People who sort, dissect or inspect under a stereomicroscope have to move a specimen by small, known amounts and find the same spot again. Pushing it by hand is too coarse. They need a mechanical XY stage that screws to the microscope's stand, carries slides and dishes, lets light through from below, and shows its position on both axes. Both movements are worked by one hand at the rear right, and must stay put when let go.

It is a middle to upper-priced accessory: smooth feel comes before the lowest cost, but cost counts. We expect to sell 1,000 a year. It works indoors at 0 to 40 °C. The specimen surface must come out to be washed with water or 70% ethanol.

The stand has a flat top with three M3 threads: one 92.5 mm behind the light axis, and two 51 mm in front of it, 88 mm apart.

We are an instrument maker with milling, turning, gear cutting, sheet work, finishing and an assembly bench. Suppliers offer castings, extrusions, mouldings, glass, springs, bearings and standard hardware.

| Need | Target or limit |
|---|---|
| Travel | at least 65 mm left-right, 50 mm front-back |
| Light opening, clear at every position | at least 30 mm |
| Specimens | ISO 8037 slides (76 x 26 x 1 mm); dishes to 90 mm |
| Plan size, centred, with controls | at most 200 x 180 mm |
| Height above stand | specimen at most 30 mm; controls 65 mm |
| Mass | at most 1.8 kg |
| Reading | 0.1 mm on both axes, everywhere |
| Full travel | at most 3 turns |
| Turning torque | 20 to 80 N·mm |
| Lost motion | at most 0.1 mm |
| Load anywhere on specimen surface | 40 N |
| Control forced at end of travel | 1 N·m left-right, 0.8 N·m front-back |
| Hold on a slide, each point | 0.5 to 3 N |

---

## What the travel and the load ask for

I take 76 mm of X travel, a slide's full length, and 55 mm of Y. The hardest load is not 40 N in the middle. With the table fully right, the edge of the specimen surface lies 96.5 mm from the centreline, while the Y guide rows can stand only 64.5 mm out. The near row then carries 40 × (96.5 + 64.5)/129 = 50 N and the far row is pulled up by 10 N. Every guide must therefore hold both ways.

The second case is a knob forced against a stop.

## Three levels inside 30 mm

The order is a fixed base, a carriage that moves in Y, and a table that moves in X.

| Guide | Result at the limits | Verdict |
|---|---|---|
| Dovetails | 40 N × 0.15 = 6 N of friction before any gib preload, changing with the specimen | uneven feel |
| Bought crossed-roller rails, stacked | two 8 mm rails, three 4 mm plates and a 2.5 mm pane: 30.5 mm | too high |
| Ball rows beside the plates | specimen at 27 mm | chosen |

The base is 6.5 mm thick, with the Y guides hanging beside it 0.5 mm above the stand. A 4 mm middle plate joins them. The 12 mm slide runs between two bars on that plate, and a 2.5 mm glass pane lies on the slide, flush with the top plate.

Steel plates could serve as their own races, but the base alone would weigh 128 × 155 × 6.5 mm × 7.85 g/cm³ = 1.0 kg, against 0.35 kg in aluminium. I use aluminium and put hard wire only where the balls run.

## Balls on wires, and how the play is set

Each 3 mm ball touches four triangular spring-steel wires, bonded into the corners of two facing grooves. Each row has 21 balls at 4.5 mm pitch. In Y the cage moves up to 22.5 mm off centre, so the end ball reaches 45 + 22.5 + 1.5 = 69 mm; the stop pin's face is at 70.5 mm. A 22nd ball would bring this to 71.25 mm and hit the pin.

The right and rear bars are dowelled, which sets the axes square and fixes the drive's place. The left and front bars float in their screw clearance. Three cone-point screws bear on offset seats and push each bar onto its balls, 0.5 mm a turn, before its own screws are tightened.

## Two knobs on one axis

A lead screw that covers even 65 mm in three turns needs a 22 mm lead. On an 8 mm screw that is a 41° lead angle, and screws along X and Y cannot share an axis. A rack and pinion gives the feed directly: 19 teeth, module 0.5 and a 20° helix make a pitch radius of 5.05 mm and 31.8 mm a turn. X takes 2.4 turns and Y 1.7.

The drive rides on the carriage, at its rear right, where one hand reaches both knobs. On the base, the X pinion would lose its rack, which moves 55 mm front to back with the carriage. On the carriage, the lower pinion rolls along a rack on the base, and the upper one pushes a rack on the slide.

A fixed brass post stands between the inner Y shaft and the outer X sleeve, so turning one does not drag the other. Wave washers press dry nylon washers with 25 N. At a friction of about 0.2 and contact radii of about 3.5 and 4.2 mm, the X drag is 25 × 0.2 × 7.7 = 39 N·mm. At the pitch radius this holds the table against about 8 N. Friction discs on the post set the X drag, and a nut on the shaft sets the Y drag.

Each rack is set against its pinion in its screw clearance. A slit behind the teeth lets them yield a little, so the mesh can run without play. The slit ends before the stops, where a forced knob loads the teeth most.

## Keeping the light clear

The base has a 38 mm hole. The middle plate has a 40 x 95 mm slot, and the slide a 115 x 94 mm window. The pane measures 117 x 96 mm and rests on a ledge 1 mm wide.

A block on the base stands in a 75 mm slot of the middle plate. It is 20 mm long, so it stops Y after 55 mm, and it carries the Y vernier. Two screw heads inside the slide's window stop X.

At the right end of X and the front end of Y, half the 9 mm vernier runs 4.5 mm past the end of the travel. Each scale therefore has five more lines there, without which some tenths would be lost in the last 3 mm. Its long lines carry figures, and each vernier has a 0, as its two ends look alike.

The Y travel also gives access to the mounting screws: the rear one is bare with the carriage forward, the front pair with it back. They lie 92.5 mm behind the light axis and 51 mm before it, 88 mm apart, as the stand's threads do.

## Pieces, materials and processes

| Pieces | Material | Process and what it asks |
|---|---|---|
| Base, slide, guide bars, Y vernier | aluminium 6061-T6, black anodised | milled; grooves run out with a 20 mm keyseat cutter |
| Middle plate, top plate, strip, cover, Y scale, X vernier | aluminium 6061-T6, black anodised | laser-cut sheet, then milled, drilled or engraved as needed; stock thickness |
| Dial | aluminium 6061-T6 | turned and engraved |
| Racks | brass C360 | sawn, teeth milled, slit, drilled |
| Y shaft, X sleeve | steel 42CrMo4, blackened | turned and hobbed; room for the hob to run out |
| Post, friction discs, clip posts, collars | brass C360 | turned |
| Cages | brass C260 | laser-cut strip, polished |
| Race wires | spring steel | cut from hardened profile; no heat treatment |
| Clips | stainless spring steel 301 | laser-cut, bent, polished |
| Knobs, cap | ABS | moulded; flutes open at one end |
| Pane | soda-lime glass | cut, edges ground |

Moulding suits the knobs at 1,000 a year because 24 and 16 flutes would otherwise be milled one by one. Balls, pins, screws, nut and washers are bought in standard sizes.

## Order of assembly

1. Press the stop pins into the grooves and bond in the wires. Screw the Y rack to the base.
2. Build the carriage: middle plate, scale, and rear bar with its post. Put the Y shaft, with its washer, up through the post, then fit the right bar.
3. Hook the carriage over the right ball row. Close the left row and bar, and set the preload. Fit the vernier block, and lay the X sleeve's lower washer over the post.
4. Fit the slide with its rack between its two rows, close the front bar and set its preload.
5. Fit the cover and stop screws. Screw the X sleeve and knob down into mesh, then fit the top plate and strip.
6. Add the other washers and the discs and set the X drag. Fit the dial with the small knob, set the Y drag with the nut, tighten the set screw and fit the cap.
7. Lay in the glass and fit the clips.

## Check against the brief

| Target | Verdict |
|---|---|
| Travel | met: 76 and 55 mm |
| Light opening | met with the clips swung aside: 38 mm. Over the glass they cross the beam away from the middle of X; at the rear stop the window's edge just touches the circle |
| Specimens | met: the clips press 66 mm apart on a slide and swing aside to leave a 90 mm dish the 117 x 96 mm pane |
| Plan size | met: 199.5 x 173 mm with both travels centred. The table then stands 21 mm out to the right, and at a full 180 mm long it would miss by 1 mm. The slide and top plate therefore end 1.5 mm sooner at the right, flush with the X rack: 90 + 21 + 88.5 = 199.5 mm. With the plates in line and the clips over the glass it is 180 x 163 mm, as the large knob stands 8 mm out behind; the left clip, swung straight out, adds 30 mm at the side and misses the 200 mm, so it must be swung in along the front edge, where it stays inside |
| Height | met: 27 mm and 56 mm |
| Mass | met: about 1.56 kg |
| Reading 0.1 mm | met on X: ten vernier divisions span 9 mm, and 1 − 0.9 = 0.1 mm; missed on Y where the table covers its scale, see below |
| Turns | met: 2.4 at most |
| Torque | about 40 to 45 N·mm worked; to be tested, as dry friction scatters |
| Lost motion | to be tested after the racks are set |
| 40 N anywhere | to be tested: in the worst corner the end ball takes up to about 13 N; its pressure on the wires, and the pane's bending with 40 N at its middle, have still to be worked out |
| 1 and 0.8 N·m at the stops | to be tested: 1 N·m / 5.05 mm = 200 N on the X rack, and 0.8 N·m / 5.05 mm = 160 N on the Y rack |
| Hold on a slide | about 1.5 N estimated; to be tested |
| Washing | met only with the stage off its stand: the glass comes out, pushed up from below |
| 0 to 40 °C | to be tested: plates and bars are all aluminium, so the preload hardly shifts, but the drag and the ABS knobs' press fits may |
| Cost | not costed; to be worked out before release |

The end-ball figure, with each row tipping on its own and no help from a stiff carriage, is 50/21 + 50 × 75 × 45/15,592, where 15,592 mm² is the sum of the balls' squared distances from the row's middle. It leaves out preload and the stage's own weight.

These are the weak spots, all still open:

- **Y reading.** The Y scale lies under the table. Its lines show through the glass only after the table has run about 32 mm to the right, and their figures after about 35 mm. The reading must come out from under the table; how it can do so within the plan size has still to be worked out.

- **Stops.** The racks lie 20 to 23 mm to the side of the stops, so a forced knob also twists the carriage or table on its balls. I expect contact pressures near the wire's static limit. These and the bending of the brass teeth must be calculated before the test; if the pressures are too high, the stops must come nearer the racks; if the teeth are too weak, the racks and their pinions must grow thicker.
- **Glass.** It is pushed up through the light hole, which the stand covers. It needs a finger notch to come out from above, or the buyer must be asked whether unscrewing the stage for each wash will do.
- **Holding.** Friction alone keeps the setting; there is no lock on either axis. If the worked 8 N proves too little in use, each axis needs one.

The way out for the Y reading is not yet in the model that follows, and holds up its release.

design.py (build123d, millimetres) builds the pieces and their assembly, and ends with product, the parts list, where each made piece names the folder of its shop programs. Its other words: bodies: what moves as one, the first standing still; joins: how the copies of a body hold; joints: a tree, each at 0 in the pose drawn; after: joints that move first; holds_by: the pair that keeps a setting, or hand, or load; loose: taken away before the rest moves; flexible: thin and springy; stops: copies that meet at the end of a range; couples: gears, screws, belts and cables; order: each copy with the way it comes from, and how far; show: about six seconds of the product at work; stands: false if it is held, hung or bolted down; mounted: what a wall, door or bench holds; planet: wheels on a carrier; limbs: a latch, tab or flap that bends as part of its piece; carries: the load of its use; yearly: how many are made in a year; spec: the ratings, loads, sizes and flows of such a product. Part 1 of 2:

FILE: design.py
"""Mechanical XY stage for stereomicroscopes: two ball slides, driven by rack and pinion from coaxial knobs."""
from math import acos, asin, atan, cos, degrees, pi, radians, sin, tan

from build123d import *


X_TRAVEL, Y_TRAVEL = 76, 55
X_AT, Y_AT = -17, -45
WIDTH, DEPTH, HEIGHT, CORNER = 180, 155, 27, 2.5

# Threads: pitch, clearance hole, and the countersink of a flat head
PITCH = {2: 0.4, 2.5: 0.45, 3: 0.5, 4: 0.7}
CLEAR = {2: 2.4, 2.5: 2.9, 3: 3.4, 4: 4.5}
SINK = {2: 4.4, 2.5: 5.7, 3: 6.4}
# Pan heads leave the racks and the left and front guides 0.2 either way, by which the play of teeth and balls is set
PAN = {2: (4.5, 3.2), 2.5: (5.5, 2), 3: (6.5, 2.5), 4: (8.5, 3.5)}  # counterbore and its depth
FLAT_TAP, BLOCK_TAP, RACK_TAP, BAR_TAP = 4.2, 3.4, 4.7, 7.5  # depths of the blind threads
PIN_D, PIN_L, DOWEL_DEPTH = 2, 6, 3.5  # dowels and stop pins, ISO 2338

# Ball guides: each ball runs on the flat faces of four triangular wires, bonded into the corners of two grooves.
# They are drawn just touching, without the preload that setting the bars gives
BALL_D, WIRE_LEG, WIRE_HEEL, GAP = 3, 1.1, 0.2, 1
WIRE_SECTION = [(-WIRE_HEEL, 0), (-WIRE_LEG, 0), (0, -WIRE_LEG), (0, -WIRE_HEEL)]  # from the groove's corner
BALLS, BALL_PITCH = 21, 4.5
FIRST_BALL = -BALL_PITCH * (BALLS - 1) / 2
CAGE_L, CAGE_H, CAGE_T, CAGE_HOLE = 96, 5, 0.5, 3.2
GROOVE_H = BALL_D * cos(radians(45)) + WIRE_LEG
GROOVE_DEPTH = (GROOVE_H - GAP) / 2
DISC_D = 20  # the keyseat cutter, which runs out at the grooves' ends
# A pin in each end of a groove stops its wires, and pushes a row that has crept back by its end ball
X_GROOVE_L, Y_GROOVE_L, STOP_PIN_DEPTH = WIDTH - 12, DEPTH - 12, PIN_L + 1
X_WIRE_L, Y_WIRE_L = X_GROOVE_L - PIN_D, Y_GROOVE_L - PIN_D
# The right and rear guides are dowelled. Three cone-point screws from below bear on one flank of offset seats,
# and so push each of the other two onto its balls, 0.5 mm a turn
PRELOAD_AT, PRELOAD_L, PRELOAD_TIP, CONE_SEAT, CONE_OFFSET = (-58, 0, 58), 5, 0.75, 1.7, 0.4
X_ROW_Z, Y_ROW_Z = 16, 3.25
X_CAGE_AT, Y_CAGE_AT = -8.5, -22.5  # half the offsets of their slides

# Helical teeth, right-handed on the pinions. They are drawn with the backlash that setting the racks takes out
MODULE, TEETH, HELIX, PRESSURE, BACKLASH = 0.5, 19, 20, 20, 0.03
PITCH_R = MODULE * TEETH / cos(radians(HELIX)) / 2
TIP_R, ROOT_R = PITCH_R + MODULE, PITCH_R - 1.25 * MODULE
FLANK = tan(radians(PRESSURE)) / cos(radians(HELIX))  # slope of a flank, square to the axis
RACK_PITCH = 2 * pi * PITCH_R / TEETH
FEED = radians(PITCH_R)  # mm a degree
LEAD = 2 * pi * PITCH_R / tan(radians(HELIX))
KNOB_X, KNOB_Y = 69, 66
RACK_L, RACK_T, X_RACK_W, Y_RACK_W = 90, 3, 12, 8
X_RACK_X, Y_RACK_Y = 43.5, 32.5
RACK_SCREWS, X_SCREW_BACK, Y_SCREW_BACK = (-35, 0, 35), 8, 5  # behind the pitch line
# The slit lets the teeth yield to the pinion; it runs out before the stops, where a forced knob loads them most
SLIT_W, SLIT_IN, SLIT_DEPTH, SLIT_SHORT = 0.4, 2.4, RACK_T + 0.2, 15  # SLIT_IN counts from the tips
X_SLIT = (KNOB_X - X_RACK_X - X_AT - X_TRAVEL / 2, X_TRAVEL - SLIT_SHORT)  # middle, and length between the saw's centres
Y_SLIT = (Y_RACK_Y - KNOB_Y - Y_AT - Y_TRAVEL / 2, Y_TRAVEL - SLIT_SHORT)

# Base plate, with the dowelled vernier block that is also the Y stop
BASE_W, BASE_T = 128, 6.5
LIGHT_D, LIGHT_Y = 38, -22.5
MOUNT_HOLES = [(0, 70), (-44, -73.5), (44, -73.5)]  # for M3 flat heads
BLOCK_X, BLOCK_L, BLOCK_W, BLOCK_SCREWS = 44, 20, 8.6, (-5.5, 5.5)
Y_RACK_SCREW_X = KNOB_X - PITCH_R - Y_SCREW_BACK
BASE_SCREWS = [(Y_RACK_SCREW_X, Y_RACK_Y + s) for s in RACK_SCREWS] + [(BLOCK_X, LIGHT_Y + s) for s in BLOCK_SCREWS]

# Y guides and middle plate
Y_GUIDE_X, Y_GUIDE_Z, MID_Z, MID_T = BASE_W / 2 + GAP, 0.5, 8, 4
Y_GUIDE_W, Y_GUIDE_T, DECK = WIDTH / 2 - Y_GUIDE_X, MID_Z - Y_GUIDE_Z, MID_Z + MID_T
GUIDE_SCREW_X, GUIDE_SCREWS = 80, (-67.5, -22.5, 22.5, 67.5)
# The dowels are pressed into their guide. The one by the drive enters a hole of the middle plate, the other a slot in line with it
RIGHT_DOWELS, REAR_DOWELS = [(86, -60), (86, 60)], [(-86, 72), (86, 72)]
DOWEL_HOLES, DOWEL_SLOTS = [RIGHT_DOWELS[1], REAR_DOWELS[1]], [(RIGHT_DOWELS[0], 90), (REAR_DOWELS[0], 0)]
DOWEL_SLOT_L, DOWEL_SLOT_W = 3, PIN_D + 0.03
SLOT_Y, LIGHT_SLOT_W, BLOCK_SLOT_W = LIGHT_Y - Y_AT - Y_TRAVEL / 2, 40, 9
POCKET_D, Y_POCKET_Z = 13, 6.2  # room for the pinions
CHANNEL_X, CHANNEL_W, CHANNEL_H, CHANNEL_END = 60.5, 11, 1.8, -26  # room for the Y rack
SCALE_W, SCALE_L, SCALE_R, LABEL_T = 22, 80, 4, 0.8
SCALE_X = BLOCK_X + BLOCK_SLOT_W / 2 + SCALE_W / 2
SEAM = 0.15  # round the inlaid plates

# X guides
BAR_W, FRONT_BAR_H = 20, 12
BAR_Y = DEPTH / 2 - BAR_W
BAR_SCREW_Y, BAR_SCREWS = BAR_Y + BAR_W / 2, (-48, -16, 16, 48)
TIP_ROOM = 1  # over the end screws of the Y guides
LID_L, LID_SCREWS = 40, [(KNOB_X - 10, 73), (KNOB_X + 10, 73)]
LID_HOLE = 12  # the X pinion lifts out through it, with its knob
X_POCKET_Z, RACK_SLOT_Z, RACK_SLOT_DEPTH, RACK_SLOT_END = 19.6, 20.5, 4.5, -20  # room for the X drive

# X slide, top plate and glass
SLIDE_Z, SLIDE_T, SLIDE_W = 12.5, 12, 2 * (BAR_Y - GAP)
TABLE_L = WIDTH - 1.5  # short at the right, which keeps the centred stage within its plan size
TOP_Z = SLIDE_Z + SLIDE_T
TOP_T, TOP_REAR = HEIGHT - TOP_Z, BAR_Y - 0.5
X_RACK_Z, REBATE_Y = 21, 49
X_RACK_SCREW_Y = KNOB_Y - PITCH_R - X_SCREW_BACK
GLASS_L, GLASS_W, GLASS_R, GLASS_PLAY = 117, 96, 0.5, 0.3
GLASS_X, GLASS_Y = -X_AT - X_TRAVEL / 2, -4.5
WINDOW_L, WINDOW_W, WINDOW_R = GLASS_L - 2, GLASS_W - 2, 3.5
STOP_HEAD, STOP_Y = 3.8, 37.5
STOP_X = (WINDOW_L - X_TRAVEL - STOP_HEAD) / 2
STRIP_W = WIDTH / 2 + GLASS_X - GLASS_L / 2 - GLASS_PLAY
STRIP_X, STRIP_SCREW_X = (STRIP_W - WIDTH) / 2, -86
SCREW_ROWS = (GLASS_Y - 30, GLASS_Y + 30)
TOP_SCREWS = [(65, y) for y in SCREW_ROWS] + [(-85, 47), (-85, -54.7)]
STRIP_SCREWS = [(STRIP_SCREW_X, y) for y in SCREW_ROWS]
TAB_X, TAB_L, TAB_W = -38, 17.5, TOP_REAR - GLASS_Y - GLASS_W / 2 - GLASS_PLAY

# Scales as (place, length of tick); ten vernier divisions span 9 mm
TICK = 0.15  # depth, and half the width
X_TICKS = [(n - 159, 3 if n % 10 == 0 else 2.4 if n % 5 == 0 else 1.8) for n in range(97, 186)]
Y_TICKS = [(n - 42.5, 3 if n % 10 == 0 else 2.4 if n % 5 == 0 else 1.8) for n in range(7, 76)]
VERNIER = [(0.9 * n - 4.5, 3.4 if n % 10 == 0 else 2.8 if n == 5 else 2.2) for n in range(11)]
# Figures are made of straight strokes, placed as (along, up, turn) in stroke lengths from a digit's middle
FIGURE_IN, DIGIT_PITCH, STROKE_L, STROKE_W = 4.8, 1.5, 0.9, 0.2  # FIGURE_IN counts from the edge where the ticks start
STROKES = {"a": (0, 1, 0), "b": (0.5, 0.5, 90), "c": (0.5, -0.5, 90), "d": (0, -1, 0),
           "e": (-0.5, -0.5, 90), "f": (-0.5, 0.5, 90), "g": (0, 0, 0)}
DIGITS = ("abcdef", "bc", "abged", "abgcd", "fgbc", "afgcd", "afgedc", "abc", "abcdefg", "abcdfg")

# Clips
CLIP_XS, CLIP_Y = (GLASS_X - 33, GLASS_X + 33), -61.5
CLIP_T, CLIP_ROOT_W, CLIP_TIP_W, CLIP_HOLE = 0.5, 11, 6.8, 4
CLIP_KNEE, CLIP_TOUCH, CLIP_REACH, CLIP_BEND_R, CLIP_TIP_UP = 8.5, 60.5, 66.3, 2, 25
CLIP_EDGE_R = 0.2  # the cut rim is brushed round when the leaf is polished
CLIP_FREE = 4.5  # degrees that the leaf is bent further than it sits
CLIP_POST_D, CLIP_POST_H, CLIP_PIVOT_D, CLIP_PIVOT_H = 5, 7, 3.8, CLIP_T + 0.1
CLIP_DROP = CLIP_POST_H + 0.07  # to the corner of the rounded heel, which lies on the glass
CLIP_SLOPE = degrees(atan(CLIP_DROP / (CLIP_TOUCH - CLIP_KNEE)))
COLLAR_D, COLLAR_H, COLLAR_BORE, COLLAR_FLOOR = 8.5, 4.5, 6, 2

# Coaxial drive, from the bottom up. The nylon washers run dry and give the drag; only the journals are oiled
SHAFT_D, POST_D, PLAY, PRESS, BOND = 4, 6, 0.04, 0.04, 0.03
PINION_H, Y_PINION_Z = 3.5, 6.9
SMALL_WASHER, WASHER, SHIM = (4.3, 9, 0.8), (6.4, 12, 1), (6.06, 12, 0.5)  # bore, outside, thickness
WAVE_ID, WAVE_OD, WAVE_T, WAVE_H = 8.2, 14, 0.15, 0.6  # 1.08 high when free, so it presses with 25 N
POST_Z = Y_PINION_Z + PINION_H + SMALL_WASHER[2]
FLANGE_D, SEAT_D, POST_PITCH = 10, 8, 0.5
SLEEVE_Z, SLEEVE_D, SLEEVE_NECK_D, SLEEVE_H = X_POCKET_Z + WASHER[2], 8, 8.8, 15.3
# The lower disc sets the X drag and the upper one is its lock nut; both stand above the large knob's rim
FRICTION_AF, FRICTION_H, NOSE_D, NOSE_H = 13, 2.5, 8, 0.5
STACK_H = WASHER[2] + SHIM[2] + WAVE_H
LOWER_DISC_Z = SLEEVE_Z + SLEEVE_H + STACK_H
UPPER_DISC_Z = LOWER_DISC_Z + 2 * FRICTION_H  # its top face
# The end nut draws the dial down the shaft to set the Y drag; a set screw then locks the dial on a flat
HUB_Z, HUB_T, SHAFT_FLAT = UPPER_DISC_Z + STACK_H, 5, 1.5
SET_SCREW_Z, SET_SCREW_L, NUT_Z, NUT_H = HUB_Z + HUB_T / 2, 8, HUB_Z + HUB_T, 4
POST_THREAD_Z, POST_TOP, SHAFT_TOP = SLEEVE_Z + SLEEVE_H + 0.5, HUB_Z - 0.4, NUT_Z + NUT_H + 0.1
RELIEF_D, RELIEF_W = 2.3, 1
SEAT_TOP, JOURNAL_TOP = X_POCKET_Z - 0.2, NUT_Z - RELIEF_W

# Knobs
KNOB_Z, KNOB_D, KNOB_H, KNOB_WALL, KNOB_FLUTES, KNOB_HUB_H = 28, 39, 10.5, 2.4, 24, 7.5
DIAL_Z, DIAL_D, DIAL_RIM, DIAL_BORE, DIAL_TICKS, DIAL_TICK = 37.8, 34, 1.5, 17, 100, 0.1
DIAL_SLOPE = 55  # flat enough for the engraving point
GRIP_Z, GRIP_D, GRIP_BORE, GRIP_TAPER, GRIP_FLUTES, KNOB_TOP = 45, 26, 21, 2.5, 16, 56
FLUTE_D, FLUTE_DEPTH, FLUTE_END, DRAFT = 4, 0.6, 3, 1.5
KEY_HOLE, NOTCH_W, NOTCH_H = 3.2, 2, 1.8  # for the hex key, and for a blade under the cap
DIAL_WAIST = DIAL_D / 2 - (GRIP_Z - DIAL_Z - DIAL_RIM) / tan(radians(DIAL_SLOPE))
CAP_D, CAP_T, CAP_SKIRT, CAP_PLAY = 22, 1.2, 2.5, 0.1  # a dab of rubber cement holds it, and lets go when it is prised

UP = (Align.CENTER, Align.CENTER, Align.MIN)
FLIP = Rot(180, 0, 0)


def tapped(d, depth):
    """A blind thread, drilled two pitches deeper."""
    Hole(d / 2, depth)
    Hole((d - PITCH[d]) / 2, depth + 2 * PITCH[d])


def countersunk(d):
    CounterSinkHole(CLEAR[d] / 2, SINK[d] / 2, counter_sink_angle=90)


def counterbored(d):
    CounterBoreHole(CLEAR[d] / 2, PAN[d][0] / 2, PAN[d][1])


def reamed(depth):
    """A blind hole for a pin, drilled a little deeper."""
    Hole(PIN_D / 2, depth)
    Hole(PIN_D / 2 - 0.1, depth + 0.5)


def cone_seat():
    Cone(0, CONE_SEAT, CONE_SEAT, align=(Align.CENTER, Align.CENTER, Align.MAX), mode=Mode.SUBTRACT)


def from_below(points):
    return Locations(*[Pos(x, y) * FLIP for x, y in points])


def disc_cut(centre, length, width, rotation=0):
    """What a disc cutter takes out along a straight line."""
    with BuildSketch(Plane(centre)) as sweep:
        SlotCenterToCenter(length, DISC_D, rotation)
    extrude(sweep.sketch, width / 2, both=True, mode=Mode.SUBTRACT)


def race_groove(middle, outward, length):
    """A groove about a point on its face, with the holes for its stop pins."""
    face = Plane(middle, x_dir=Vector(outward).rotate(Axis.Z, 90), z_dir=outward)
    disc_cut(face.offset(DISC_D / 2 - GROOVE_DEPTH).origin, length, GROOVE_H, 90 if outward[0] else 0)
    with Locations(face), GridLocations(length, 0, 2, 1):
        reamed(STOP_PIN_DEPTH)


def engrave(face, ticks):
    """V ticks that run in from an edge; face has its x along that edge and its y across the work."""
    for length in {length for _, length in ticks}:
        with BuildSketch(Plane(face * Rot(90, 0, 0))) as vees:
            with Locations(*[(at, 0) for at, long in ticks if long == length]):
                RegularPolygon(TICK, 4)
        extrude(vees.sketch, -length, mode=Mode.SUBTRACT)


def figures(z, marks):
    """Engraves each (number, x, y) on a level face, to be read from the front."""
    places = []
    for number, x, y in marks:
        digits = str(number)
        start = x - DIGIT_PITCH * (len(digits) - 1) / 2
        places += [Pos(start + i * DIGIT_PITCH + STROKE_L * along, y + STROKE_L * up) * Rot(0, 0, turn)
                   for i, digit in enumerate(digits) for along, up, turn in [STROKES[s] for s in DIGITS[int(digit)]]]
    with BuildSketch(Plane.XY.offset(z)) as strokes, Locations(*places):
        Rectangle(STROKE_L + STROKE_W, STROKE_W)
    extrude(strokes.sketch, amount=TICK, dir=(0, 0, -1), mode=Mode.SUBTRACT)


def turned(profile):
    """A profile of (radius, height), revolved about z."""
    with BuildSketch(Plane.XZ) as section:
        Polygon(*profile, align=None)
    revolve(section.sketch, Axis.Z)


def make_base_plate():
    with BuildPart() as base:
        Box(BASE_W, DEPTH, BASE_T, align=UP)
        for side in (-1, 1):
            race_groove((side * BASE_W / 2, 0, Y_ROW_Z), (side, 0, 0), Y_GROOVE_L)
        with Locations((0, LIGHT_Y)):
            Hole(LIGHT_D / 2)
        with Locations((BLOCK_X, LIGHT_Y)):
            Hole(PIN_D / 2)
        with Locations(*[(x, y, BASE_T) for x, y in MOUNT_HOLES]):
            countersunk(3)
        with from_below(BASE_SCREWS):
            counterbored(2)
    return base.part


def rack(width, slit_at, slit_length):
    """Along x, teeth toward +y, pitch line on y = 0."""
    half = RACK_PITCH / 4 + BACKLASH / 2
    top, root = 2 * MODULE, -1.25 * MODULE
    lean = RACK_T * tan(radians(HELIX))
    with BuildPart() as bar:
        with Locations((0, MODULE - width / 2)):
            Box(RACK_L, width, RACK_T, align=UP)
        with BuildSketch(), Locations((-lean / 2, 0)), GridLocations(RACK_PITCH, 0, int(RACK_L / RACK_PITCH) + 2, 1):
            Polygon(*[(s * (half + y * FLANK), y) for s, y in ((-1, root), (1, root), (1, top), (-1, top))], align=None)
        extrude(amount=Vector(lean, RACK_T).length, dir=(lean, 0, RACK_T), mode=Mode.SUBTRACT)
        with BuildSketch(Plane.XZ.offset(SLIT_IN - MODULE)), Locations((slit_at, RACK_T - SLIT_DEPTH + DISC_D / 2)):
            SlotCenterToCenter(slit_length, DISC_D)
        extrude(amount=SLIT_W / 2, both=True, mode=Mode.SUBTRACT)
    return bar.part


def rack_holes(back):
    return [(s, -back, RACK_T) for s in RACK_SCREWS]


def make_y_rack():
    with BuildPart() as bar:
        add(rack(Y_RACK_W, *Y_SLIT))
        with Locations(*rack_holes(Y_SCREW_BACK)):
            Hole(1)  # M2
    return bar.part


def make_x_rack():
    with BuildPart() as bar:
        add(rack(X_RACK_W, *X_SLIT))
        with Locations(*rack_holes(X_SCREW_BACK)):
            counterbored(2.5)
    return bar.part


def make_y_vernier():
    with BuildPart() as block:
        with BuildSketch():
            SlotOverall(BLOCK_L, BLOCK_W, rotation=90)
        extrude(amount=DECK - BASE_T)
        with from_below([(0, s) for s in BLOCK_SCREWS]):
            tapped(2, BLOCK_TAP)
        with Locations(FLIP):
            reamed(DOWEL_DEPTH)
        engrave(Pos(BLOCK_W / 2, 0, DECK - BASE_T) * Rot(0, 0, 90), VERNIER)
        figures(DECK - BASE_T, [(0, BLOCK_W / 2 - FIGURE_IN, VERNIER[0][0])])
    return block.part


def y_guide():
    """Its grooved face lies on x = 0."""
    with BuildPart() as guide:
        with BuildSketch() as outline:
            Rectangle(Y_GUIDE_W, DEPTH, align=(Align.MIN, Align.CENTER))
            fillet(outline.vertices().group_by(Axis.X)[-1], CORNER)
        extrude(amount=Y_GUIDE_T)
        race_groove((0, 0, Y_ROW_Z - Y_GUIDE_Z), (-1, 0, 0), Y_GROOVE_L)
        with from_below([(GUIDE_SCREW_X - Y_GUIDE_X, y) for y in GUIDE_SCREWS]):
            counterbored(4)
    return guide.part


def make_left_guide():
    with BuildPart() as guide:
        add(y_guide())
        with Locations(*[(GUIDE_SCREW_X - Y_GUIDE_X, y) for y in PRELOAD_AT]):
            Hole(1.5)  # M3
    return guide.part


def make_right_guide():
    with BuildPart() as guide:
        add(y_guide())
        with BuildSketch(Plane.XY.offset(Y_POCKET_Z - Y_GUIDE_Z)), Locations((0, KNOB_Y)):
            SlotCenterToCenter(2 * (KNOB_X - Y_GUIDE_X), POCKET_D)
        extrude(amount=Y_GUIDE_T, mode=Mode.SUBTRACT)
        with Locations(*[(x - Y_GUIDE_X, y) for x, y in RIGHT_DOWELS]):
            Hole(PIN_D / 2)
    return guide.part


def make_middle_plate():
    with BuildPart() as plate:
        with BuildSketch():
            RectangleRounded(WIDTH, DEPTH, CORNER)
            for x, width, length in ((0, LIGHT_SLOT_W, LIGHT_SLOT_W), (BLOCK_X, BLOCK_SLOT_W, BLOCK_L)):
                with Locations((x, SLOT_Y)):
                    SlotOverall(length + Y_TRAVEL, width, rotation=90, mode=Mode.SUBTRACT)
            with Locations((KNOB_X, KNOB_Y)):
                Circle(POCKET_D / 2, mode=Mode.SUBTRACT)
            with Locations(*[Location(place, turn) for place, turn in DOWEL_SLOTS]):
                SlotOverall(DOWEL_SLOT_L, DOWEL_SLOT_W, mode=Mode.SUBTRACT)
        extrude(amount=MID_T)
        with BuildSketch(), Locations((CHANNEL_X, CHANNEL_END)):
            RectangleRounded(CHANNEL_W, DEPTH, SCALE_R, align=(Align.CENTER, Align.MIN))
        extrude(amount=CHANNEL_H, mode=Mode.SUBTRACT)
        with BuildSketch(Plane.XY.offset(MID_T)), Locations((SCALE_X, SLOT_Y)):
            RectangleRounded(SCALE_W + 2 * SEAM, SCALE_L + 2 * SEAM, SCALE_R + SEAM)
        extrude(amount=-LABEL_T, mode=Mode.SUBTRACT)
        with Locations(*[(s * GUIDE_SCREW_X, y) for s in (-1, 1) for y in GUIDE_SCREWS]):
            Hole(2)  # M4
        with Locations(*[(x, -BAR_SCREW_Y) for x in PRELOAD_AT]):
            Hole(1.5)  # M3
        with from_below([(CONE_OFFSET - GUIDE_SCREW_X, y) for y in PRELOAD_AT]):
            cone_seat()
        with Locations(*DOWEL_HOLES):
            Hole(PIN_D / 2)
        with Locations((-STOP_X, STOP_Y), (STOP_X, STOP_Y)):
            Hole(1)  # M2
        with from_below([(x, s * BAR_SCREW_Y) for x in BAR_SCREWS for s in (-1, 1)]):
            counterbored(3)
    return plate.part


def make_y_scale():
    with BuildPart() as scale:
        with BuildSketch():
            RectangleRounded(SCALE_W, SCALE_L, SCALE_R)
        extrude(amount=LABEL_T)
        engrave(Pos(-SCALE_W / 2, 0, LABEL_T) * Rot(0, 0, -90), [(-at, length) for at, length in Y_TICKS])
        figures(LABEL_T, [(n, FIGURE_IN - SCALE_W / 2, n - 42.5) for n in range(10, 71, 10)])
    return scale.part


def x_guide(height):
    """Its grooved face lies on y = 0."""
    with BuildPart() as guide:
        with BuildSketch() as outline:
            Rectangle(WIDTH, BAR_W, align=(Align.CENTER, Align.MIN))
            fillet(outline.vertices().group_by(Axis.Y)[-1], CORNER)
        extrude(amount=height)
        race_groove((0, 0, X_ROW_Z - DECK), (0, -1, 0), X_GROOVE_L)
        with from_below([(x, BAR_W / 2) for x in BAR_SCREWS]):
            tapped(3, BAR_TAP)
        with from_below([(s * GUIDE_SCREW_X, BAR_W / 2) for s in (-1, 1)]):
            Hole(CLEAR[4] / 2, TIP_ROOM)
    return guide.part


def make_front_guide():
    with BuildPart() as guide:
        add(x_guide(FRONT_BAR_H))
        with from_below([(x, BAR_W / 2 + CONE_OFFSET) for x in PRELOAD_AT]):
            cone_seat()
    return guide.part


def make_rear_guide():
    step, slot_h = TOP_Z - DECK, TOP_Z - RACK_SLOT_Z
    with BuildPart() as guide:
        add(x_guide(HEIGHT - DECK))
        with Locations((WIDTH / 2, BAR_W / 2, step)):  # seat of the drive cover
            Box(2 * LID_L, BAR_W, TOP_T, align=UP, mode=Mode.SUBTRACT)
        disc_cut((RACK_SLOT_END + WIDTH / 2, RACK_SLOT_DEPTH - DISC_D / 2, step - slot_h / 2), WIDTH, slot_h)
        with Locations((KNOB_X, KNOB_Y - BAR_Y, step)):
            CounterBoreHole(SEAT_D / 2, POCKET_D / 2, TOP_Z - X_POCKET_Z)
        with Locations(*[(x, y - BAR_Y, step) for x, y in LID_SCREWS]):
            tapped(2, FLAT_TAP)
        with from_below([(x, y - BAR_Y) for x, y in REAR_DOWELS]):
            reamed(DOWEL_DEPTH)
        engrave(Pos(0, 0, HEIGHT - DECK), X_TICKS)
        figures(HEIGHT - DECK, [(n, n - 159, FIGURE_IN) for n in range(100, 181, 10)])
    return guide.part


def make_drive_cover():
    """Around the knobs' axis."""
    with BuildPart() as cover:
        with BuildSketch() as outline:
            with Locations((WIDTH / 2 - KNOB_X, DEPTH / 2 - KNOB_Y)):
                Rectangle(LID_L - 2 * SEAM, BAR_W, align=Align.MAX)
            fillet(outline.vertices().group_by(Axis.Y)[-1].sort_by(Axis.X)[-1], CORNER)
            Circle(LID_HOLE / 2, mode=Mode.SUBTRACT)
        extrude(amount=TOP_T)
        with Locations(*[(x - KNOB_X, y - KNOB_Y, TOP_T) for x, y in LID_SCREWS]):
            countersunk(2)
    return cover.part


def make_slide():
    with BuildPart() as slide:
        with BuildSketch():
            with Locations((-WIDTH / 2, 0)):
                Rectangle(TABLE_L, SLIDE_W, align=(Align.MIN, Align.CENTER))
            with Locations((GLASS_X, GLASS_Y)):
                RectangleRounded(WINDOW_L, WINDOW_W, WINDOW_R, mode=Mode.SUBTRACT)
        extrude(amount=SLIDE_T)
        with Locations((0, REBATE_Y, X_RACK_Z - SLIDE_Z)):  # seat of the rack
            Box(WIDTH, BAR_W, SLIDE_T, align=(Align.CENTER, Align.MIN, Align.MIN), mode=Mode.SUBTRACT)
        for side in (-1, 1):
            race_groove((0, side * SLIDE_W / 2, X_ROW_Z - SLIDE_Z), (0, side, 0), X_GROOVE_L)
        with Locations(*[(x, y, SLIDE_T) for x, y in TOP_SCREWS + STRIP_SCREWS]):
            tapped(2, FLAT_TAP)
        with Locations(*[(X_RACK_X + s, X_RACK_SCREW_Y, X_RACK_Z - SLIDE_Z) for s in RACK_SCREWS]):
            tapped(2.5, RACK_TAP)
    return slide.part


def make_top_plate():
    with BuildPart() as plate:
        with BuildSketch() as outline:
            with Locations((-WIDTH / 2, TOP_REAR)):
                Rectangle(TABLE_L, TOP_REAR + DEPTH / 2, align=(Align.MIN, Align.MAX))
            fillet(outline.vertices().group_by(Axis.Y)[0], CORNER)
            fillet(outline.vertices().group_by(Axis.Y)[-1], 1)
            with Locations((GLASS_X + GLASS_L / 2 + GLASS_PLAY, GLASS_Y)):
                Rectangle(WIDTH, GLASS_W + 2 * GLASS_PLAY, align=(Align.MAX, Align.CENTER), mode=Mode.SUBTRACT)
        extrude(amount=TOP_T)
        with Locations((TAB_X, TOP_REAR, TOP_T)):
            Box(TAB_L + 2 * SEAM, 2 * BAR_W, 2 * LABEL_T, mode=Mode.SUBTRACT)
        with Locations(*[(x, y, TOP_T) for x, y in TOP_SCREWS]):
            countersunk(2)
        with from_below([(x, CLIP_Y) for x in CLIP_XS]):
            countersunk(2.5)
    return plate.part


def make_edge_strip():
    with BuildPart() as strip:
        Box(STRIP_W, GLASS_W, TOP_T, align=UP)
        with Locations(*[(x - STRIP_X, y - GLASS_Y, TOP_T) for x, y in STRIP_SCREWS]):
            countersunk(2)
    return strip.part


def make_x_vernier():
    with BuildPart() as tab:
        Box(TAB_L, TAB_W, LABEL_T, align=UP)
        engrave(Pos(0, TAB_W / 2, LABEL_T) * Rot(0, 0, 180), VERNIER)
        figures(LABEL_T, [(0, VERNIER[0][0], TAB_W / 2 - FIGURE_IN)])
    return tab.part


def make_glass():
    with BuildPart() as glass:
        with BuildSketch():
            RectangleRounded(GLASS_L, GLASS_W, GLASS_R)
        extrude(amount=TOP_T)
    return glass.part


def make_wire(length):
    """Drawn spring wire, sold hardened, tempered and straightened."""
    with BuildPart() as wire:
        with BuildSketch(Plane.YZ):
            Polygon(*WIRE_SECTION, align=None)
        extrude(amount=length / 2, both=True)
    return wire.part


def make_cage():
    with BuildPart() as cage:
        with BuildSketch():
            RectangleRounded(CAGE_L, CAGE_H, 1)
            with GridLocations(BALL_PITCH, 0, BALLS, 1):
                Circle(CAGE_HOLE / 2, mode=Mode.SUBTRACT)
        extrude(amount=CAGE_T / 2, both=True)
    return cage.part


def pinion():
    """Involute teeth; at z = 0 one points along +x."""
    base_r = PITCH_R / Vector(1, FLANK).length
    radii = [base_r + (TIP_R - base_r) * (i / 4) ** 2 for i in range(5)]

    def unrolled(r):
        return tan(acos(base_r / r)) - acos(base_r / r)

    def point(r, side, tooth):
        half = (RACK_PITCH - 2 * BACKLASH) / 4 / PITCH_R + unrolled(PITCH_R) - unrolled(max(r, base_r))
        return Vector(r, 0).rotate(Axis.Z, degrees(side * half) + tooth * 360 / TEETH)

    with BuildSketch() as teeth:
        with BuildLine():
            for n in range(TEETH):
                for side in (-1, 1):
                    Line(point(ROOT_R, side, n), point(base_r, side, n))
                    Spline([point(r, side, n) for r in radii])
                RadiusArc(point(TIP_R, -1, n), point(TIP_R, 1, n), -TIP_R)
                RadiusArc(point(ROOT_R, 1, n), point(ROOT_R, -1, n + 1), -ROOT_R)
        make_face()
    return Solid.extrude_linear_with_rotation(teeth.face(), (0, 0, 0), (0, 0, PINION_H), 360 * PINION_H / LEAD)


def make_y_shaft():
    r, neck, top = (SHAFT_D - PLAY) / 2, JOURNAL_TOP - Y_PINION_Z, SHAFT_TOP - Y_PINION_Z
    with BuildPart() as shaft:
        turned([(0, PINION_H), (r, PINION_H), (r, neck - 0.2), (r - 0.2, neck), (RELIEF_D / 2, neck), (RELIEF_D / 2, neck + RELIEF_W),
                (1.5, neck + RELIEF_W), (1.5, top - 0.3), (1.2, top), (0, top)])  # M3
        with Locations((SHAFT_FLAT, 0, HUB_Z - Y_PINION_Z)):  # the flat for the dial's set screw
            Box(SHAFT_D, SHAFT_D, JOURNAL_TOP - HUB_Z, align=(Align.MIN, Align.CENTER, Align.MIN), mode=Mode.SUBTRACT)
        add(pinion())
    return shaft.part


def make_x_sleeve():
    with BuildPart() as sleeve:
        Cylinder((SLEEVE_D + PRESS) / 2, SLEEVE_H, align=UP)  # drawn plain where a knurl bites into the knob
        chamfer(sleeve.edges().sort_by(Axis.Z)[-1], 0.2)
        Cylinder(SLEEVE_NECK_D / 2, KNOB_Z - SLEEVE_Z, align=UP)  # the knob is pressed home on this shoulder
        add(pinion())
        Hole(POST_D / 2)
    return sleeve.part


def make_post():
    """A bonded slip fit in the rear guide, which leaves the race beside it unstrained."""
    flange, seat, top = DECK - POST_Z, SEAT_TOP - POST_Z, POST_TOP - POST_Z
    bore, r, s = SHAFT_D / 2, (POST_D - PLAY) / 2, (SEAT_D - BOND) / 2
    with BuildPart() as post:  # M6 x 0.5 above the sleeve
        turned([(bore, 0.2), (bore + 0.2, 0), (FLANGE_D / 2, 0), (FLANGE_D / 2, flange), (s, flange), (s, seat - 0.6), (s - 0.2, seat),
                (r, seat), (r, top - 0.3), (r - 0.3, top), (bore, top)])
    return post.part


def make_friction_disc():
    """The nose, below z = 0, centres the wave washer and keeps it from being squashed."""
    with BuildPart() as disc:
        with BuildSketch():
            RegularPolygon(FRICTION_AF / 2, 6, major_radius=False)
        extrude(amount=FRICTION_H)
        with Locations((0, 0, -NOSE_H)):
            Cylinder(NOSE_D / 2, NOSE_H, align=UP)
        Hole(POST_D / 2)  # M6 x 0.5
    return disc.part


def flutes(radius, height, taper, count):
    """Round-ended grooves, open at the top of a tapered wall."""
    with BuildPart() as flute:
        Sphere(FLUTE_D / 2)
        Cylinder(FLUTE_D / 2, height, align=UP)
    place = Pos(radius + FLUTE_D / 2 - FLUTE_DEPTH, 0, 0) * Rot(0, -taper, 0) * Pos(0, 0, FLUTE_END)
    with PolarLocations(0, count):
        add(place * flute.part, mode=Mode.SUBTRACT)


def make_large_knob():
    r, bore, lean = KNOB_D / 2, SLEEVE_D / 2, KNOB_H * tan(radians(DRAFT))
    mouth = DIAL_D / 2 + 0.5
    with BuildPart() as knob:
        turned([(bore, 0), (r, 0), (r - lean, KNOB_H), (mouth, KNOB_H), (mouth - lean, KNOB_WALL),
                (bore + KNOB_WALL + lean, KNOB_WALL), (bore + KNOB_WALL, KNOB_HUB_H), (bore, KNOB_HUB_H)])
        fillet(knob.edges().filter_by_position(Axis.Z, KNOB_WALL, KNOB_WALL), 1)
        flutes(r, KNOB_H, DRAFT, KNOB_FLUTES)
    return knob.part


def dial_ticks():
    """Angle and length up the slope."""
    return [(360 * n / DIAL_TICKS, 3 if n % 10 == 0 else 2.5 if n % 5 == 0 else 2) for n in range(DIAL_TICKS)]


def make_dial():
    r, seat, hub, spigot = DIAL_D / 2, GRIP_Z - DIAL_Z, HUB_Z - DIAL_Z, (GRIP_BORE + PRESS) / 2
    top = hub + HUB_T
    with BuildPart() as dial:
        turned([(DIAL_BORE / 2, 0), (r, 0), (r, DIAL_RIM), (DIAL_WAIST, seat), (spigot, seat), (spigot, top - 0.4),
                (spigot - 0.4, top), (0, top), (0, hub), (DIAL_BORE / 2, hub)])  # drawn plain where a knurl bites into the knob
        Hole(SHAFT_D / 2)
        with Locations(Location((spigot, 0, SET_SCREW_Z - DIAL_Z), (0, 90, 0))):
            Hole(1.5, spigot)  # M3
        slope = Pos(r, 0, DIAL_RIM) * Rot(0, DIAL_SLOPE - 90, 0)
        with BuildSketch() as vee:
            Polygon((-DIAL_TICK, 0), (DIAL_TICK, -3.6 * DIAL_TICK), (DIAL_TICK, 3.6 * DIAL_TICK), align=None)
        add([Rot(0, 0, a) * slope * Solid.extrude(vee.face(), (0, 0, length)) for a, length in dial_ticks()], mode=Mode.SUBTRACT)
    return dial.part


def make_small_knob(drilled=True):
    r, bore, h, recess = GRIP_D / 2, GRIP_BORE / 2, KNOB_TOP - GRIP_Z, CAP_D / 2 + SEAM
    with BuildPart() as knob:
        turned([(bore, 0), (r, 0), (r - h * tan(radians(GRIP_TAPER)), h), (recess + 0.05, h), (recess, h - CAP_T), (bore, h - CAP_T)])
        flutes(r, h, GRIP_TAPER, GRIP_FLUTES)
        with Locations((r, 0, h)):
            Box(r, NOTCH_W, 2 * NOTCH_H, mode=Mode.SUBTRACT)
        if drilled:
            with Locations(Location((r, 0, SET_SCREW_Z - GRIP_Z), (0, 90, 0))):
                Hole(KEY_HOLE / 2, r)
    return knob.part


def make_cap():
    """Its face lies on z = 0."""
    r, skirt, h = CAP_D / 2, (GRIP_BORE - CAP_PLAY) / 2, CAP_T + CAP_SKIRT
    with BuildPart() as cap:
        turned([(0, 0), (0, -CAP_T), (skirt - CAP_T, -CAP_T), (skirt - CAP_T + 0.1, -h), (skirt - 0.3, -h),
                (skirt, 0.5 - h), (skirt, -CAP_T), (r, -CAP_T), (r, 0)])
        fillet(cap.edges().filter_by_position(Axis.Z, -CAP_T, -CAP_T).sort_by(SortBy.RADIUS)[0], 0.5)
    return cap.part


def clip_plan(reach, tip_up=0):
    """The leaf's outline, with its pivot at the origin; a tip that is to be bent up is longer in the flat."""
    root, tip = CLIP_ROOT_W / 2, CLIP_TIP_W / 2
    end = reach - tip / cos(radians(tip_up))
    flank = Vector(1, 0).rotate(Axis.Z, degrees(asin((root - tip) / end)))  # square to the taper, which is tangent to both ends
    with BuildSketch() as plan:
        with BuildLine():
            right = Line(flank * root, flank * tip + (0, end))
            left = mirror(right, Plane.YZ)
            ThreePointArc(right @ 0, (0, -root), left @ 0)
            ThreePointArc(right @ 1, (0, reach), left @ 1)
        make_face()
        Circle(CLIP_HOLE / 2, mode=Mode.SUBTRACT)
    return plan.sketch


def make_clip():
    mid = CLIP_T / 2
    heel = Vector(CLIP_TOUCH, mid - CLIP_DROP)
    with BuildPart() as clip:
        with BuildSketch(Plane.YZ):
            with BuildLine():
                FilletPolyline((-CLIP_ROOT_W, mid), (CLIP_KNEE, mid), heel, heel + Vector(10, 0).rotate(Axis.Z, CLIP_TIP_UP),
                               radius=CLIP_BEND_R + mid)
                offset(amount=mid)
            make_face()
        extrude(amount=CLIP_ROOT_W, both=True)
        extrude(clip_plan(CLIP_REACH), 2 * CLIP_POST_H, both=True, mode=Mode.INTERSECT)
        rim = clip.faces().filter_by(lambda face: abs(face.normal_at().Z) < 0.1 and face.center().length > CLIP_HOLE)
        fillet(rim.edges().filter_by(Axis.Z, reverse=True), CLIP_EDGE_R)
    return clip.part


def make_clip_post():
    with BuildPart() as post:
        Cylinder(CLIP_POST_D / 2, CLIP_POST_H, align=UP)
        Cylinder(CLIP_PIVOT_D / 2, CLIP_POST_H + CLIP_PIVOT_H, align=UP)
        Hole(1.25)  # M2.5
    return post.part


def make_collar():
    with BuildPart() as collar:
        Cylinder(COLLAR_D / 2, COLLAR_H, align=UP)
        chamfer(collar.edges().sort_by(Axis.Z)[-1], 0.4)
        with Locations((0, 0, COLLAR_H)):
            CounterBoreHole(CLEAR[2.5] / 2, COLLAR_BORE / 2, COLLAR_H - COLLAR_FLOOR)
    return collar.part


# Standard parts


def cross_recess(z, size):
    with Locations((0, 0, z)):
        for turn in (0, 90):
            Box(size, size / 5, size, rotation=(0, 0, turn), mode=Mode.SUBTRACT)


def make_pan_screw(d, length):
    head, high = {2: (4, 1.6), 2.5: (5, 2.1), 3: (5.6, 2.4), 4: (8, 3.1)}[d]
    with BuildPart() as screw:
        turned([(0, -length), (d / 2, -length), (d / 2, 0), (head / 2, 0), (head / 2, high), (0, high)])
        fillet(screw.edges().sort_by(Axis.Z)[-1], 0.55 * high)
        cross_recess(high, d)
    return screw.part


def make_flat_screw(d, length, socket=None):
    head = 2.24 * d if socket else SINK[d]
    rim = head / 2 if socket else 0.95 * d
    with BuildPart() as screw:
        turned([(0, -length), (d / 2, -length), (d / 2, (d - head) / 2), (rim, rim - head / 2), (rim - 0.1, 0), (0, 0)])
        if socket:
            with BuildSketch():
                RegularPolygon(socket / 2, 6, major_radius=False)
            extrude(amount=-0.4 * d, mode=Mode.SUBTRACT)
        else:
            cross_recess(0, d)
    return screw.part


def make_stop_screw():
    with BuildPart() as screw:
        turned([(0, -4), (1, -4), (1, 0), (STOP_HEAD / 2, 0), (STOP_HEAD / 2, 1.4), (0, 1.4)])
        with Locations((0, 0, 1.4)):
            Box(0.5, STOP_HEAD, 1.2, mode=Mode.SUBTRACT)
    return screw.part


def make_set_screw(length, tip):
    with BuildPart() as screw:  # M3
        turned([(0, -length), (tip / 2, -length), (1.5, 1.5 - tip / 2 - length), (1.5, 0), (0, 0)])
        with BuildSketch():
            RegularPolygon(0.75, 6, major_radius=False)
        extrude(amount=-2, mode=Mode.SUBTRACT)
    return screw.part


def make_nut():
    with BuildPart() as nut:  # M3, with a nylon insert
        with BuildSketch():
            RegularPolygon(2.75, 6, major_radius=False)
        extrude(amount=2.4)
        Cylinder(2.6, NUT_H, align=UP)
        Hole(1.5)
    return nut.part


def make_pin():
    with BuildPart() as pin:
        Cylinder(PIN_D / 2, PIN_L, align=UP)
        chamfer(pin.edges().filter_by(GeomType.CIRCLE), 0.2)
    return pin.part


def make_washer(bore, outside, thickness):
    with BuildPart() as washer:
        Cylinder(outside / 2, thickness, align=UP)
        Hole(bore / 2)
    return washer.part


def make_wave_washer():
    wave = (WAVE_H - WAVE_T) / 2
    turns = [radians(10 * i) for i in range(36)]
    rims = [Edge.make_spline([(d / 2 * cos(a), d / 2 * sin(a), wave + wave * cos(3 * a)) for a in turns], periodic=True)
            for d in (WAVE_ID, WAVE_OD)]
    with BuildPart() as washer:
        extrude(Face.make_surface_from_curves(*rims), amount=WAVE_T, dir=(0, 0, 1))
    return washer.part


def make_ball():
    with BuildPart() as ball:
        Sphere(BALL_D / 2)
    return ball.part


def meshed(along, drop, turn):
    """Turns a pinion into its rack: along from the rack's middle, its foot drop below the rack, the rack at turn."""
    return Rot(0, 0, turn - 90 - along / FEED - 360 * (drop + RACK_T / 2) / LEAD)


CARRIAGE = Pos(0, Y_AT)
TABLE = CARRIAGE * Pos(X_AT, 0)
DRIVE = CARRIAGE * Pos(KNOB_X, KNOB_Y)
X_KNOB = DRIVE * meshed(KNOB_X - X_AT - X_RACK_X, X_RACK_Z - SLEEVE_Z, 0)
Y_KNOB = DRIVE * meshed(Y_RACK_Y - Y_AT - KNOB_Y, BASE_T - Y_PINION_Z, -90)
CLIPS = [TABLE * Pos(x, CLIP_Y, HEIGHT) for x in CLIP_XS]
DISCS = [DRIVE * Pos(0, 0, LOWER_DISC_Z), DRIVE * Pos(0, 0, UPPER_DISC_Z) * FLIP]
# Ball rows, each along its own x, with its +y toward the guide
Y_ROWS = [Pos(s * (Y_GUIDE_X - GAP / 2), 0, Y_ROW_Z) * Rot(0, 0, -90 * s) for s in (-1, 1)]
X_ROWS = [CARRIAGE * Pos(0, s * (BAR_Y - GAP / 2), X_ROW_Z) * Rot(0, 0, 90 - 90 * s) for s in (1, -1)]
CAGES = [Pos(0, Y_CAGE_AT) * row for row in Y_ROWS] + [Pos(X_CAGE_AT, 0) * row for row in X_ROWS]
DOWELS = [Pos(BLOCK_X, LIGHT_Y, BASE_T), *[CARRIAGE * Pos(*p, MID_Z) for p in RIGHT_DOWELS], *[CARRIAGE * Pos(*p, DECK) for p in REAR_DOWELS]]
PRELOADS = [Pos(-GUIDE_SCREW_X, y, MID_Z) for y in PRELOAD_AT] + [Pos(x, -BAR_SCREW_Y, DECK) for x in PRELOAD_AT]
# Race grooves, each along its own x, with its +y into the metal
Y_RACES = [row * FLIP for row in Y_ROWS] + [CARRIAGE * row for row in Y_ROWS]
X_RACES = [Pos(X_AT, 0) * row * FLIP for row in X_ROWS] + X_ROWS


def wires(races):
    return [race * Rot(turn, 0, 0) * Pos(0, GROOVE_H / 2, GROOVE_H / 2) for race in races for turn in (-90, 0)]


def stop_pins(races, length):
    return [race * Pos(end * length / 2, GAP / 2) * Rot(-90, 0, 0) for race in races for end in (-1, 1)]

if __name__ == "__main__":
    x_wire, y_wire, cage, ball = make_wire(X_WIRE_L), make_wire(Y_WIRE_L), make_cage(), make_ball()
    washer, shim, wave, disc = make_washer(*WASHER), make_washer(*SHIM), make_wave_washer(), make_friction_disc()
    clip, clip_post, collar, pin = make_clip(), make_clip_post(), make_collar(), make_pin()
    flat_screw, stop_screw, preload_screw = make_flat_screw(2, 6), make_stop_screw(), make_set_screw(PRELOAD_L, PRELOAD_TIP)
    guide_screw, bar_screw, post_screw = make_pan_screw(4, 8), make_pan_screw(3, 8), make_flat_screw(2.5, 6, 1.5)
    base_screw, short_screw = make_pan_screw(2, 6), make_pan_screw(2.5, 5)
    guide_seat, collar_z = Y_GUIDE_Z + PAN[4][1], CLIP_POST_H + CLIP_PIVOT_H
    cone_in = CONE_SEAT - CONE_OFFSET - PRELOAD_TIP / 2
    assembly = Compound(children=[
        Pos() * make_base_plate(),  # Base plate-1
        Pos(KNOB_X - PITCH_R, Y_RACK_Y, BASE_T) * Rot(0, 0, -90) * make_y_rack(),  # Y rack-1
        Pos(BLOCK_X, LIGHT_Y, BASE_T) * make_y_vernier(),  # Y vernier-1
        *[Pos(x, y, PAN[2][1]) * FLIP * base_screw for x, y in BASE_SCREWS],  # Base screw
        *[place * Pos(0, 0, -PIN_L / 2) * pin for place in DOWELS],  # Dowel
        *[place * y_wire for place in wires(Y_RACES)],  # Y race wire
        *[place * x_wire for place in wires(X_RACES)],  # X race wire
        *[place * pin for place in stop_pins(Y_RACES, Y_GROOVE_L)],  # Y stop pin
        *[place * pin for place in stop_pins(X_RACES, X_GROOVE_L)],  # X stop pin
        *[place * Rot(90, 0, 0) * cage for place in CAGES],  # Cage
        *[place * at * ball for place in CAGES for at in GridLocations(BALL_PITCH, 0, BALLS, 1)],  # Ball
        CARRIAGE * Pos(-Y_GUIDE_X, 0, Y_GUIDE_Z) * Rot(0, 0, 180) * make_left_guide(),  # Left guide-1
        CARRIAGE * Pos(Y_GUIDE_X, 0, Y_GUIDE_Z) * make_right_guide(),  # Right guide-1
        CARRIAGE * Pos(0, 0, MID_Z) * make_middle_plate(),  # Middle plate-1
        CARRIAGE * Pos(SCALE_X, SLOT_Y, DECK - LABEL_T) * make_y_scale(),  # Y scale-1
        CARRIAGE * Pos(0, BAR_Y, DECK) * make_rear_guide(),  # Rear guide-1
        CARRIAGE * Pos(0, -BAR_Y, DECK) * Rot(0, 0, 180) * make_front_guide(),  # Front guide-1
        *[CARRIAGE * Pos(s * GUIDE_SCREW_X, y, guide_seat) * FLIP * guide_screw for s in (1, -1) for y in GUIDE_SCREWS],  # Guide screw
        *[CARRIAGE * place * Pos(0, 0, cone_in - PRELOAD_L) * FLIP * preload_screw for place in PRELOADS],  # Preload screw
        *[CARRIAGE * Pos(x, s * BAR_SCREW_Y, MID_Z + PAN[3][1]) * FLIP * bar_screw for s in (1, -1) for x in BAR_SCREWS],  # Bar screw
        *[CARRIAGE * Pos(s * STOP_X, STOP_Y, DECK) * Rot(0, 0, 30 + 60 * s) * stop_screw for s in (-1, 1)],  # Stop screw
        TABLE * Pos(0, 0, SLIDE_Z) * make_slide(),  # Slide-1
        TABLE * Pos(X_RACK_X, KNOB_Y - PITCH_R, X_RACK_Z) * make_x_rack(),  # X rack-1
        TABLE * Pos(0, 0, TOP_Z) * make_top_plate(),  # Top plate-1
        TABLE * Pos(STRIP_X, GLASS_Y, TOP_Z) * make_edge_strip(),  # Edge strip-1
        TABLE * Pos(TAB_X, TOP_REAR - TAB_W / 2, HEIGHT - LABEL_T) * make_x_vernier(),  # X vernier-1
        TABLE * Pos(GLASS_X, GLASS_Y, TOP_Z) * make_glass(),  # Glass-1
        *[TABLE * Pos(X_RACK_X + s, X_RACK_SCREW_Y, X_RACK_Z + RACK_T - PAN[2.5][1]) * short_screw for s in RACK_SCREWS],  # Rack screw
        *[TABLE * Pos(x, y, HEIGHT) * flat_screw for x, y in TOP_SCREWS + STRIP_SCREWS],  # Flat screw
        *[CARRIAGE * Pos(x, y, HEIGHT) * flat_screw for x, y in LID_SCREWS],  # Flat screw
        *[place * clip_post for place in CLIPS],  # Clip post
        *[place * Pos(0, 0, 0.05 - TOP_T) * FLIP * post_screw for place in CLIPS],  # Post screw
        *[place * Pos(0, 0, CLIP_POST_H) * clip for place in CLIPS],  # Clip
        *[place * Pos(0, 0, collar_z) * collar for place in CLIPS],  # Collar
        *[place * Pos(0, 0, collar_z + COLLAR_FLOOR) * short_screw for place in CLIPS],  # Clip screw
        DRIVE * Pos(0, 0, TOP_Z) * make_drive_cover(),  # Drive cover-1
        DRIVE * Pos(0, 0, POST_Z) * make_post(),  # Post-1
        DRIVE * Pos(0, 0, Y_PINION_Z + PINION_H) * make_washer(*SMALL_WASHER),  # Shaft washer-1
        *[DRIVE * Pos(0, 0, z) * washer for z in (X_POCKET_Z, SLEEVE_Z + SLEEVE_H, HUB_Z - WASHER[2])],  # Thrust washer
        *[place * Pos(0, 0, -WAVE_H - SHIM[2]) * shim for place in DISCS],  # Shim
        *[place * Pos(0, 0, -WAVE_H) * wave for place in DISCS],  # Wave washer
        *[place * disc for place in DISCS],  # Friction disc
        X_KNOB * Pos(0, 0, SLEEVE_Z) * make_x_sleeve(),  # X sleeve-1
        X_KNOB * Pos(0, 0, KNOB_Z) * make_large_knob(),  # Large knob-1
        Y_KNOB * Pos(0, 0, Y_PINION_Z) * make_y_shaft(),  # Y shaft-1
        Y_KNOB * Pos(0, 0, DIAL_Z) * make_dial(),  # Dial-1
        Y_KNOB * Pos(SHAFT_FLAT + SET_SCREW_L, 0, SET_SCREW_Z) * Rot(0, 90, 0) * make_set_screw(SET_SCREW_L, 2.3),  # Set screw-1
        Y_KNOB * Pos(0, 0, NUT_Z) * make_nut(),  # End nut-1
        Y_KNOB * Pos(0, 0, GRIP_Z) * make_small_knob(),  # Small knob-1
        Y_KNOB * Pos(0, 0, KNOB_TOP) * make_cap(),  # Cap-1
    ])


def copies(name, first, last):
    return [f"{name}-{n}" for n in range(first, last + 1)]


def made(name, material="aluminium 6061-T6", finish="black anodised", **more):
    return {name: {"folder": name.lower().replace(" ", "_"), "material": material, "finish": finish, **more}}


def thread(male, d, pitch, start, end):
    return {"male": male, "d": d, "pitch": pitch, "from": [0, 0, start], "to": [0, 0, end]}


def at(place, x=0, y=0, z=0):
    return list((place * Pos(x, y, z)).position)


def put(names, way=(0, 0, 1), travel=40, **more):
    return {"put": names, "from": way, "travel": travel, **more}


def race(axis, n):
    """The stop pins and wires of one groove."""
    return copies(f"{axis} stop pin", 2 * n - 1, 2 * n) + copies(f"{axis} race wire", 2 * n - 1, 2 * n)


def fit_race(axis, n, way):
    return [put(race(axis, n)[:2], way), put(race(axis, n)[2:], way)]


def row(n, way):
    return [put([f"Cage-{n}"], way), put(copies("Ball", (n - 1) * BALLS + 1, n * BALLS), way)]


def group(name, first, *steps):
    return {"group": name, "steps": [{"put": [first]}, *steps]}


GROOVED = {"Y": ["Base plate-1", "Base plate-1", "Left guide-1", "Right guide-1"], "X": ["Slide-1", "Slide-1", "Rear guide-1", "Front guide-1"]}
Y_BALL, X_BALL = "Ball-1", f"Ball-{2 * BALLS + 1}"
X, Y, Z, LEFT, FRONT, BELOW = (1, 0, 0), (0, 1, 0), (0, 0, 1), (-1, 0, 0), (0, -1, 0), (0, 0, -1)
X_TURN, Y_TURN = X_TRAVEL / FEED, Y_TRAVEL / FEED
CLIP_SWING, CLIP_LIFT = 85, 3.3
ROLL = degrees(1 / (BALL_D * cos(radians(45))))  # degrees a mm of the slide

product = {
    "name": "Mechanical XY stage for stereomicroscopes",
    "yearly": 1000,
    "pieces": {
        **made("Base plate"), **made("Y vernier"), **made("Left guide"), **made("Right guide"), **made("Middle plate"),
        **made("Y scale"), **made("Rear guide"), **made("Front guide"), **made("Drive cover"), **made("Slide"),
        **made("Top plate"), **made("Edge strip"), **made("X vernier"), **made("Dial"),
        **made("Y rack", "brass C360", "brass"), **made("X rack", "brass C360", "brass"),
        **made("Y race wire", "spring steel", "bright steel"), **made("X race wire", "spring steel", "bright steel"),
        **made("Cage", "brass C260", "brass"),
        **made("Post", "brass C360", "brass", threads=[thread(True, POST_D, POST_PITCH, POST_THREAD_Z - POST_Z, POST_TOP - POST_Z)]),
        **made("Friction disc", "brass C360", "brass", threads=[thread(False, POST_D, POST_PITCH, -NOSE_H, FRICTION_H)]),
        **made("X sleeve", "alloy steel 42CrMo4", "blackened steel"), **made("Y shaft", "alloy steel 42CrMo4", "blackened steel"),
        **made("Large knob", "ABS", "black plastic"), **made("Small knob", "ABS", "black plastic"), **made("Cap", "ABS", "black plastic"),
        **made("Glass", "soda-lime glass", "clear"),
        **made("Clip", "stainless spring steel 301", "stainless steel", flexible=True),
        **made("Clip post", "brass C360", "chrome"), **made("Collar", "brass C360", "chrome"),
        "Ball": {"bought": f"BALL {BALL_D}"},
        **{name: {"bought": f"ISO2338 {PIN_D}x{PIN_L}"} for name in ("Dowel", "Y stop pin", "X stop pin")},
        "Base screw": {"bought": "ISO7045 M2x6"},
        "Rack screw": {"bought": "ISO7045 M2.5x5"},
        "Guide screw": {"bought": "ISO7045 M4x8", "finish": "blackened steel"},
        "Bar screw": {"bought": "ISO7045 M3x8", "finish": "blackened steel"},
        "Post screw": {"bought": "ISO10642 M2.5x6", "finish": "stainless steel"},
        "Clip screw": {"bought": "ISO7045 M2.5x5", "finish": "stainless steel"},
        "Set screw": {"bought": "ISO4026 M3x8"},
        "End nut": {"bought": "ISO10511 M3"},
        "Preload screw": {"bought": "cone-point set screw ISO 4027 M3x5", "material": "steel", "finish": "blackened steel",
                          "grams": 0.17, "threads": [thread(True, 3, PITCH[3], 0, -3.9)]},
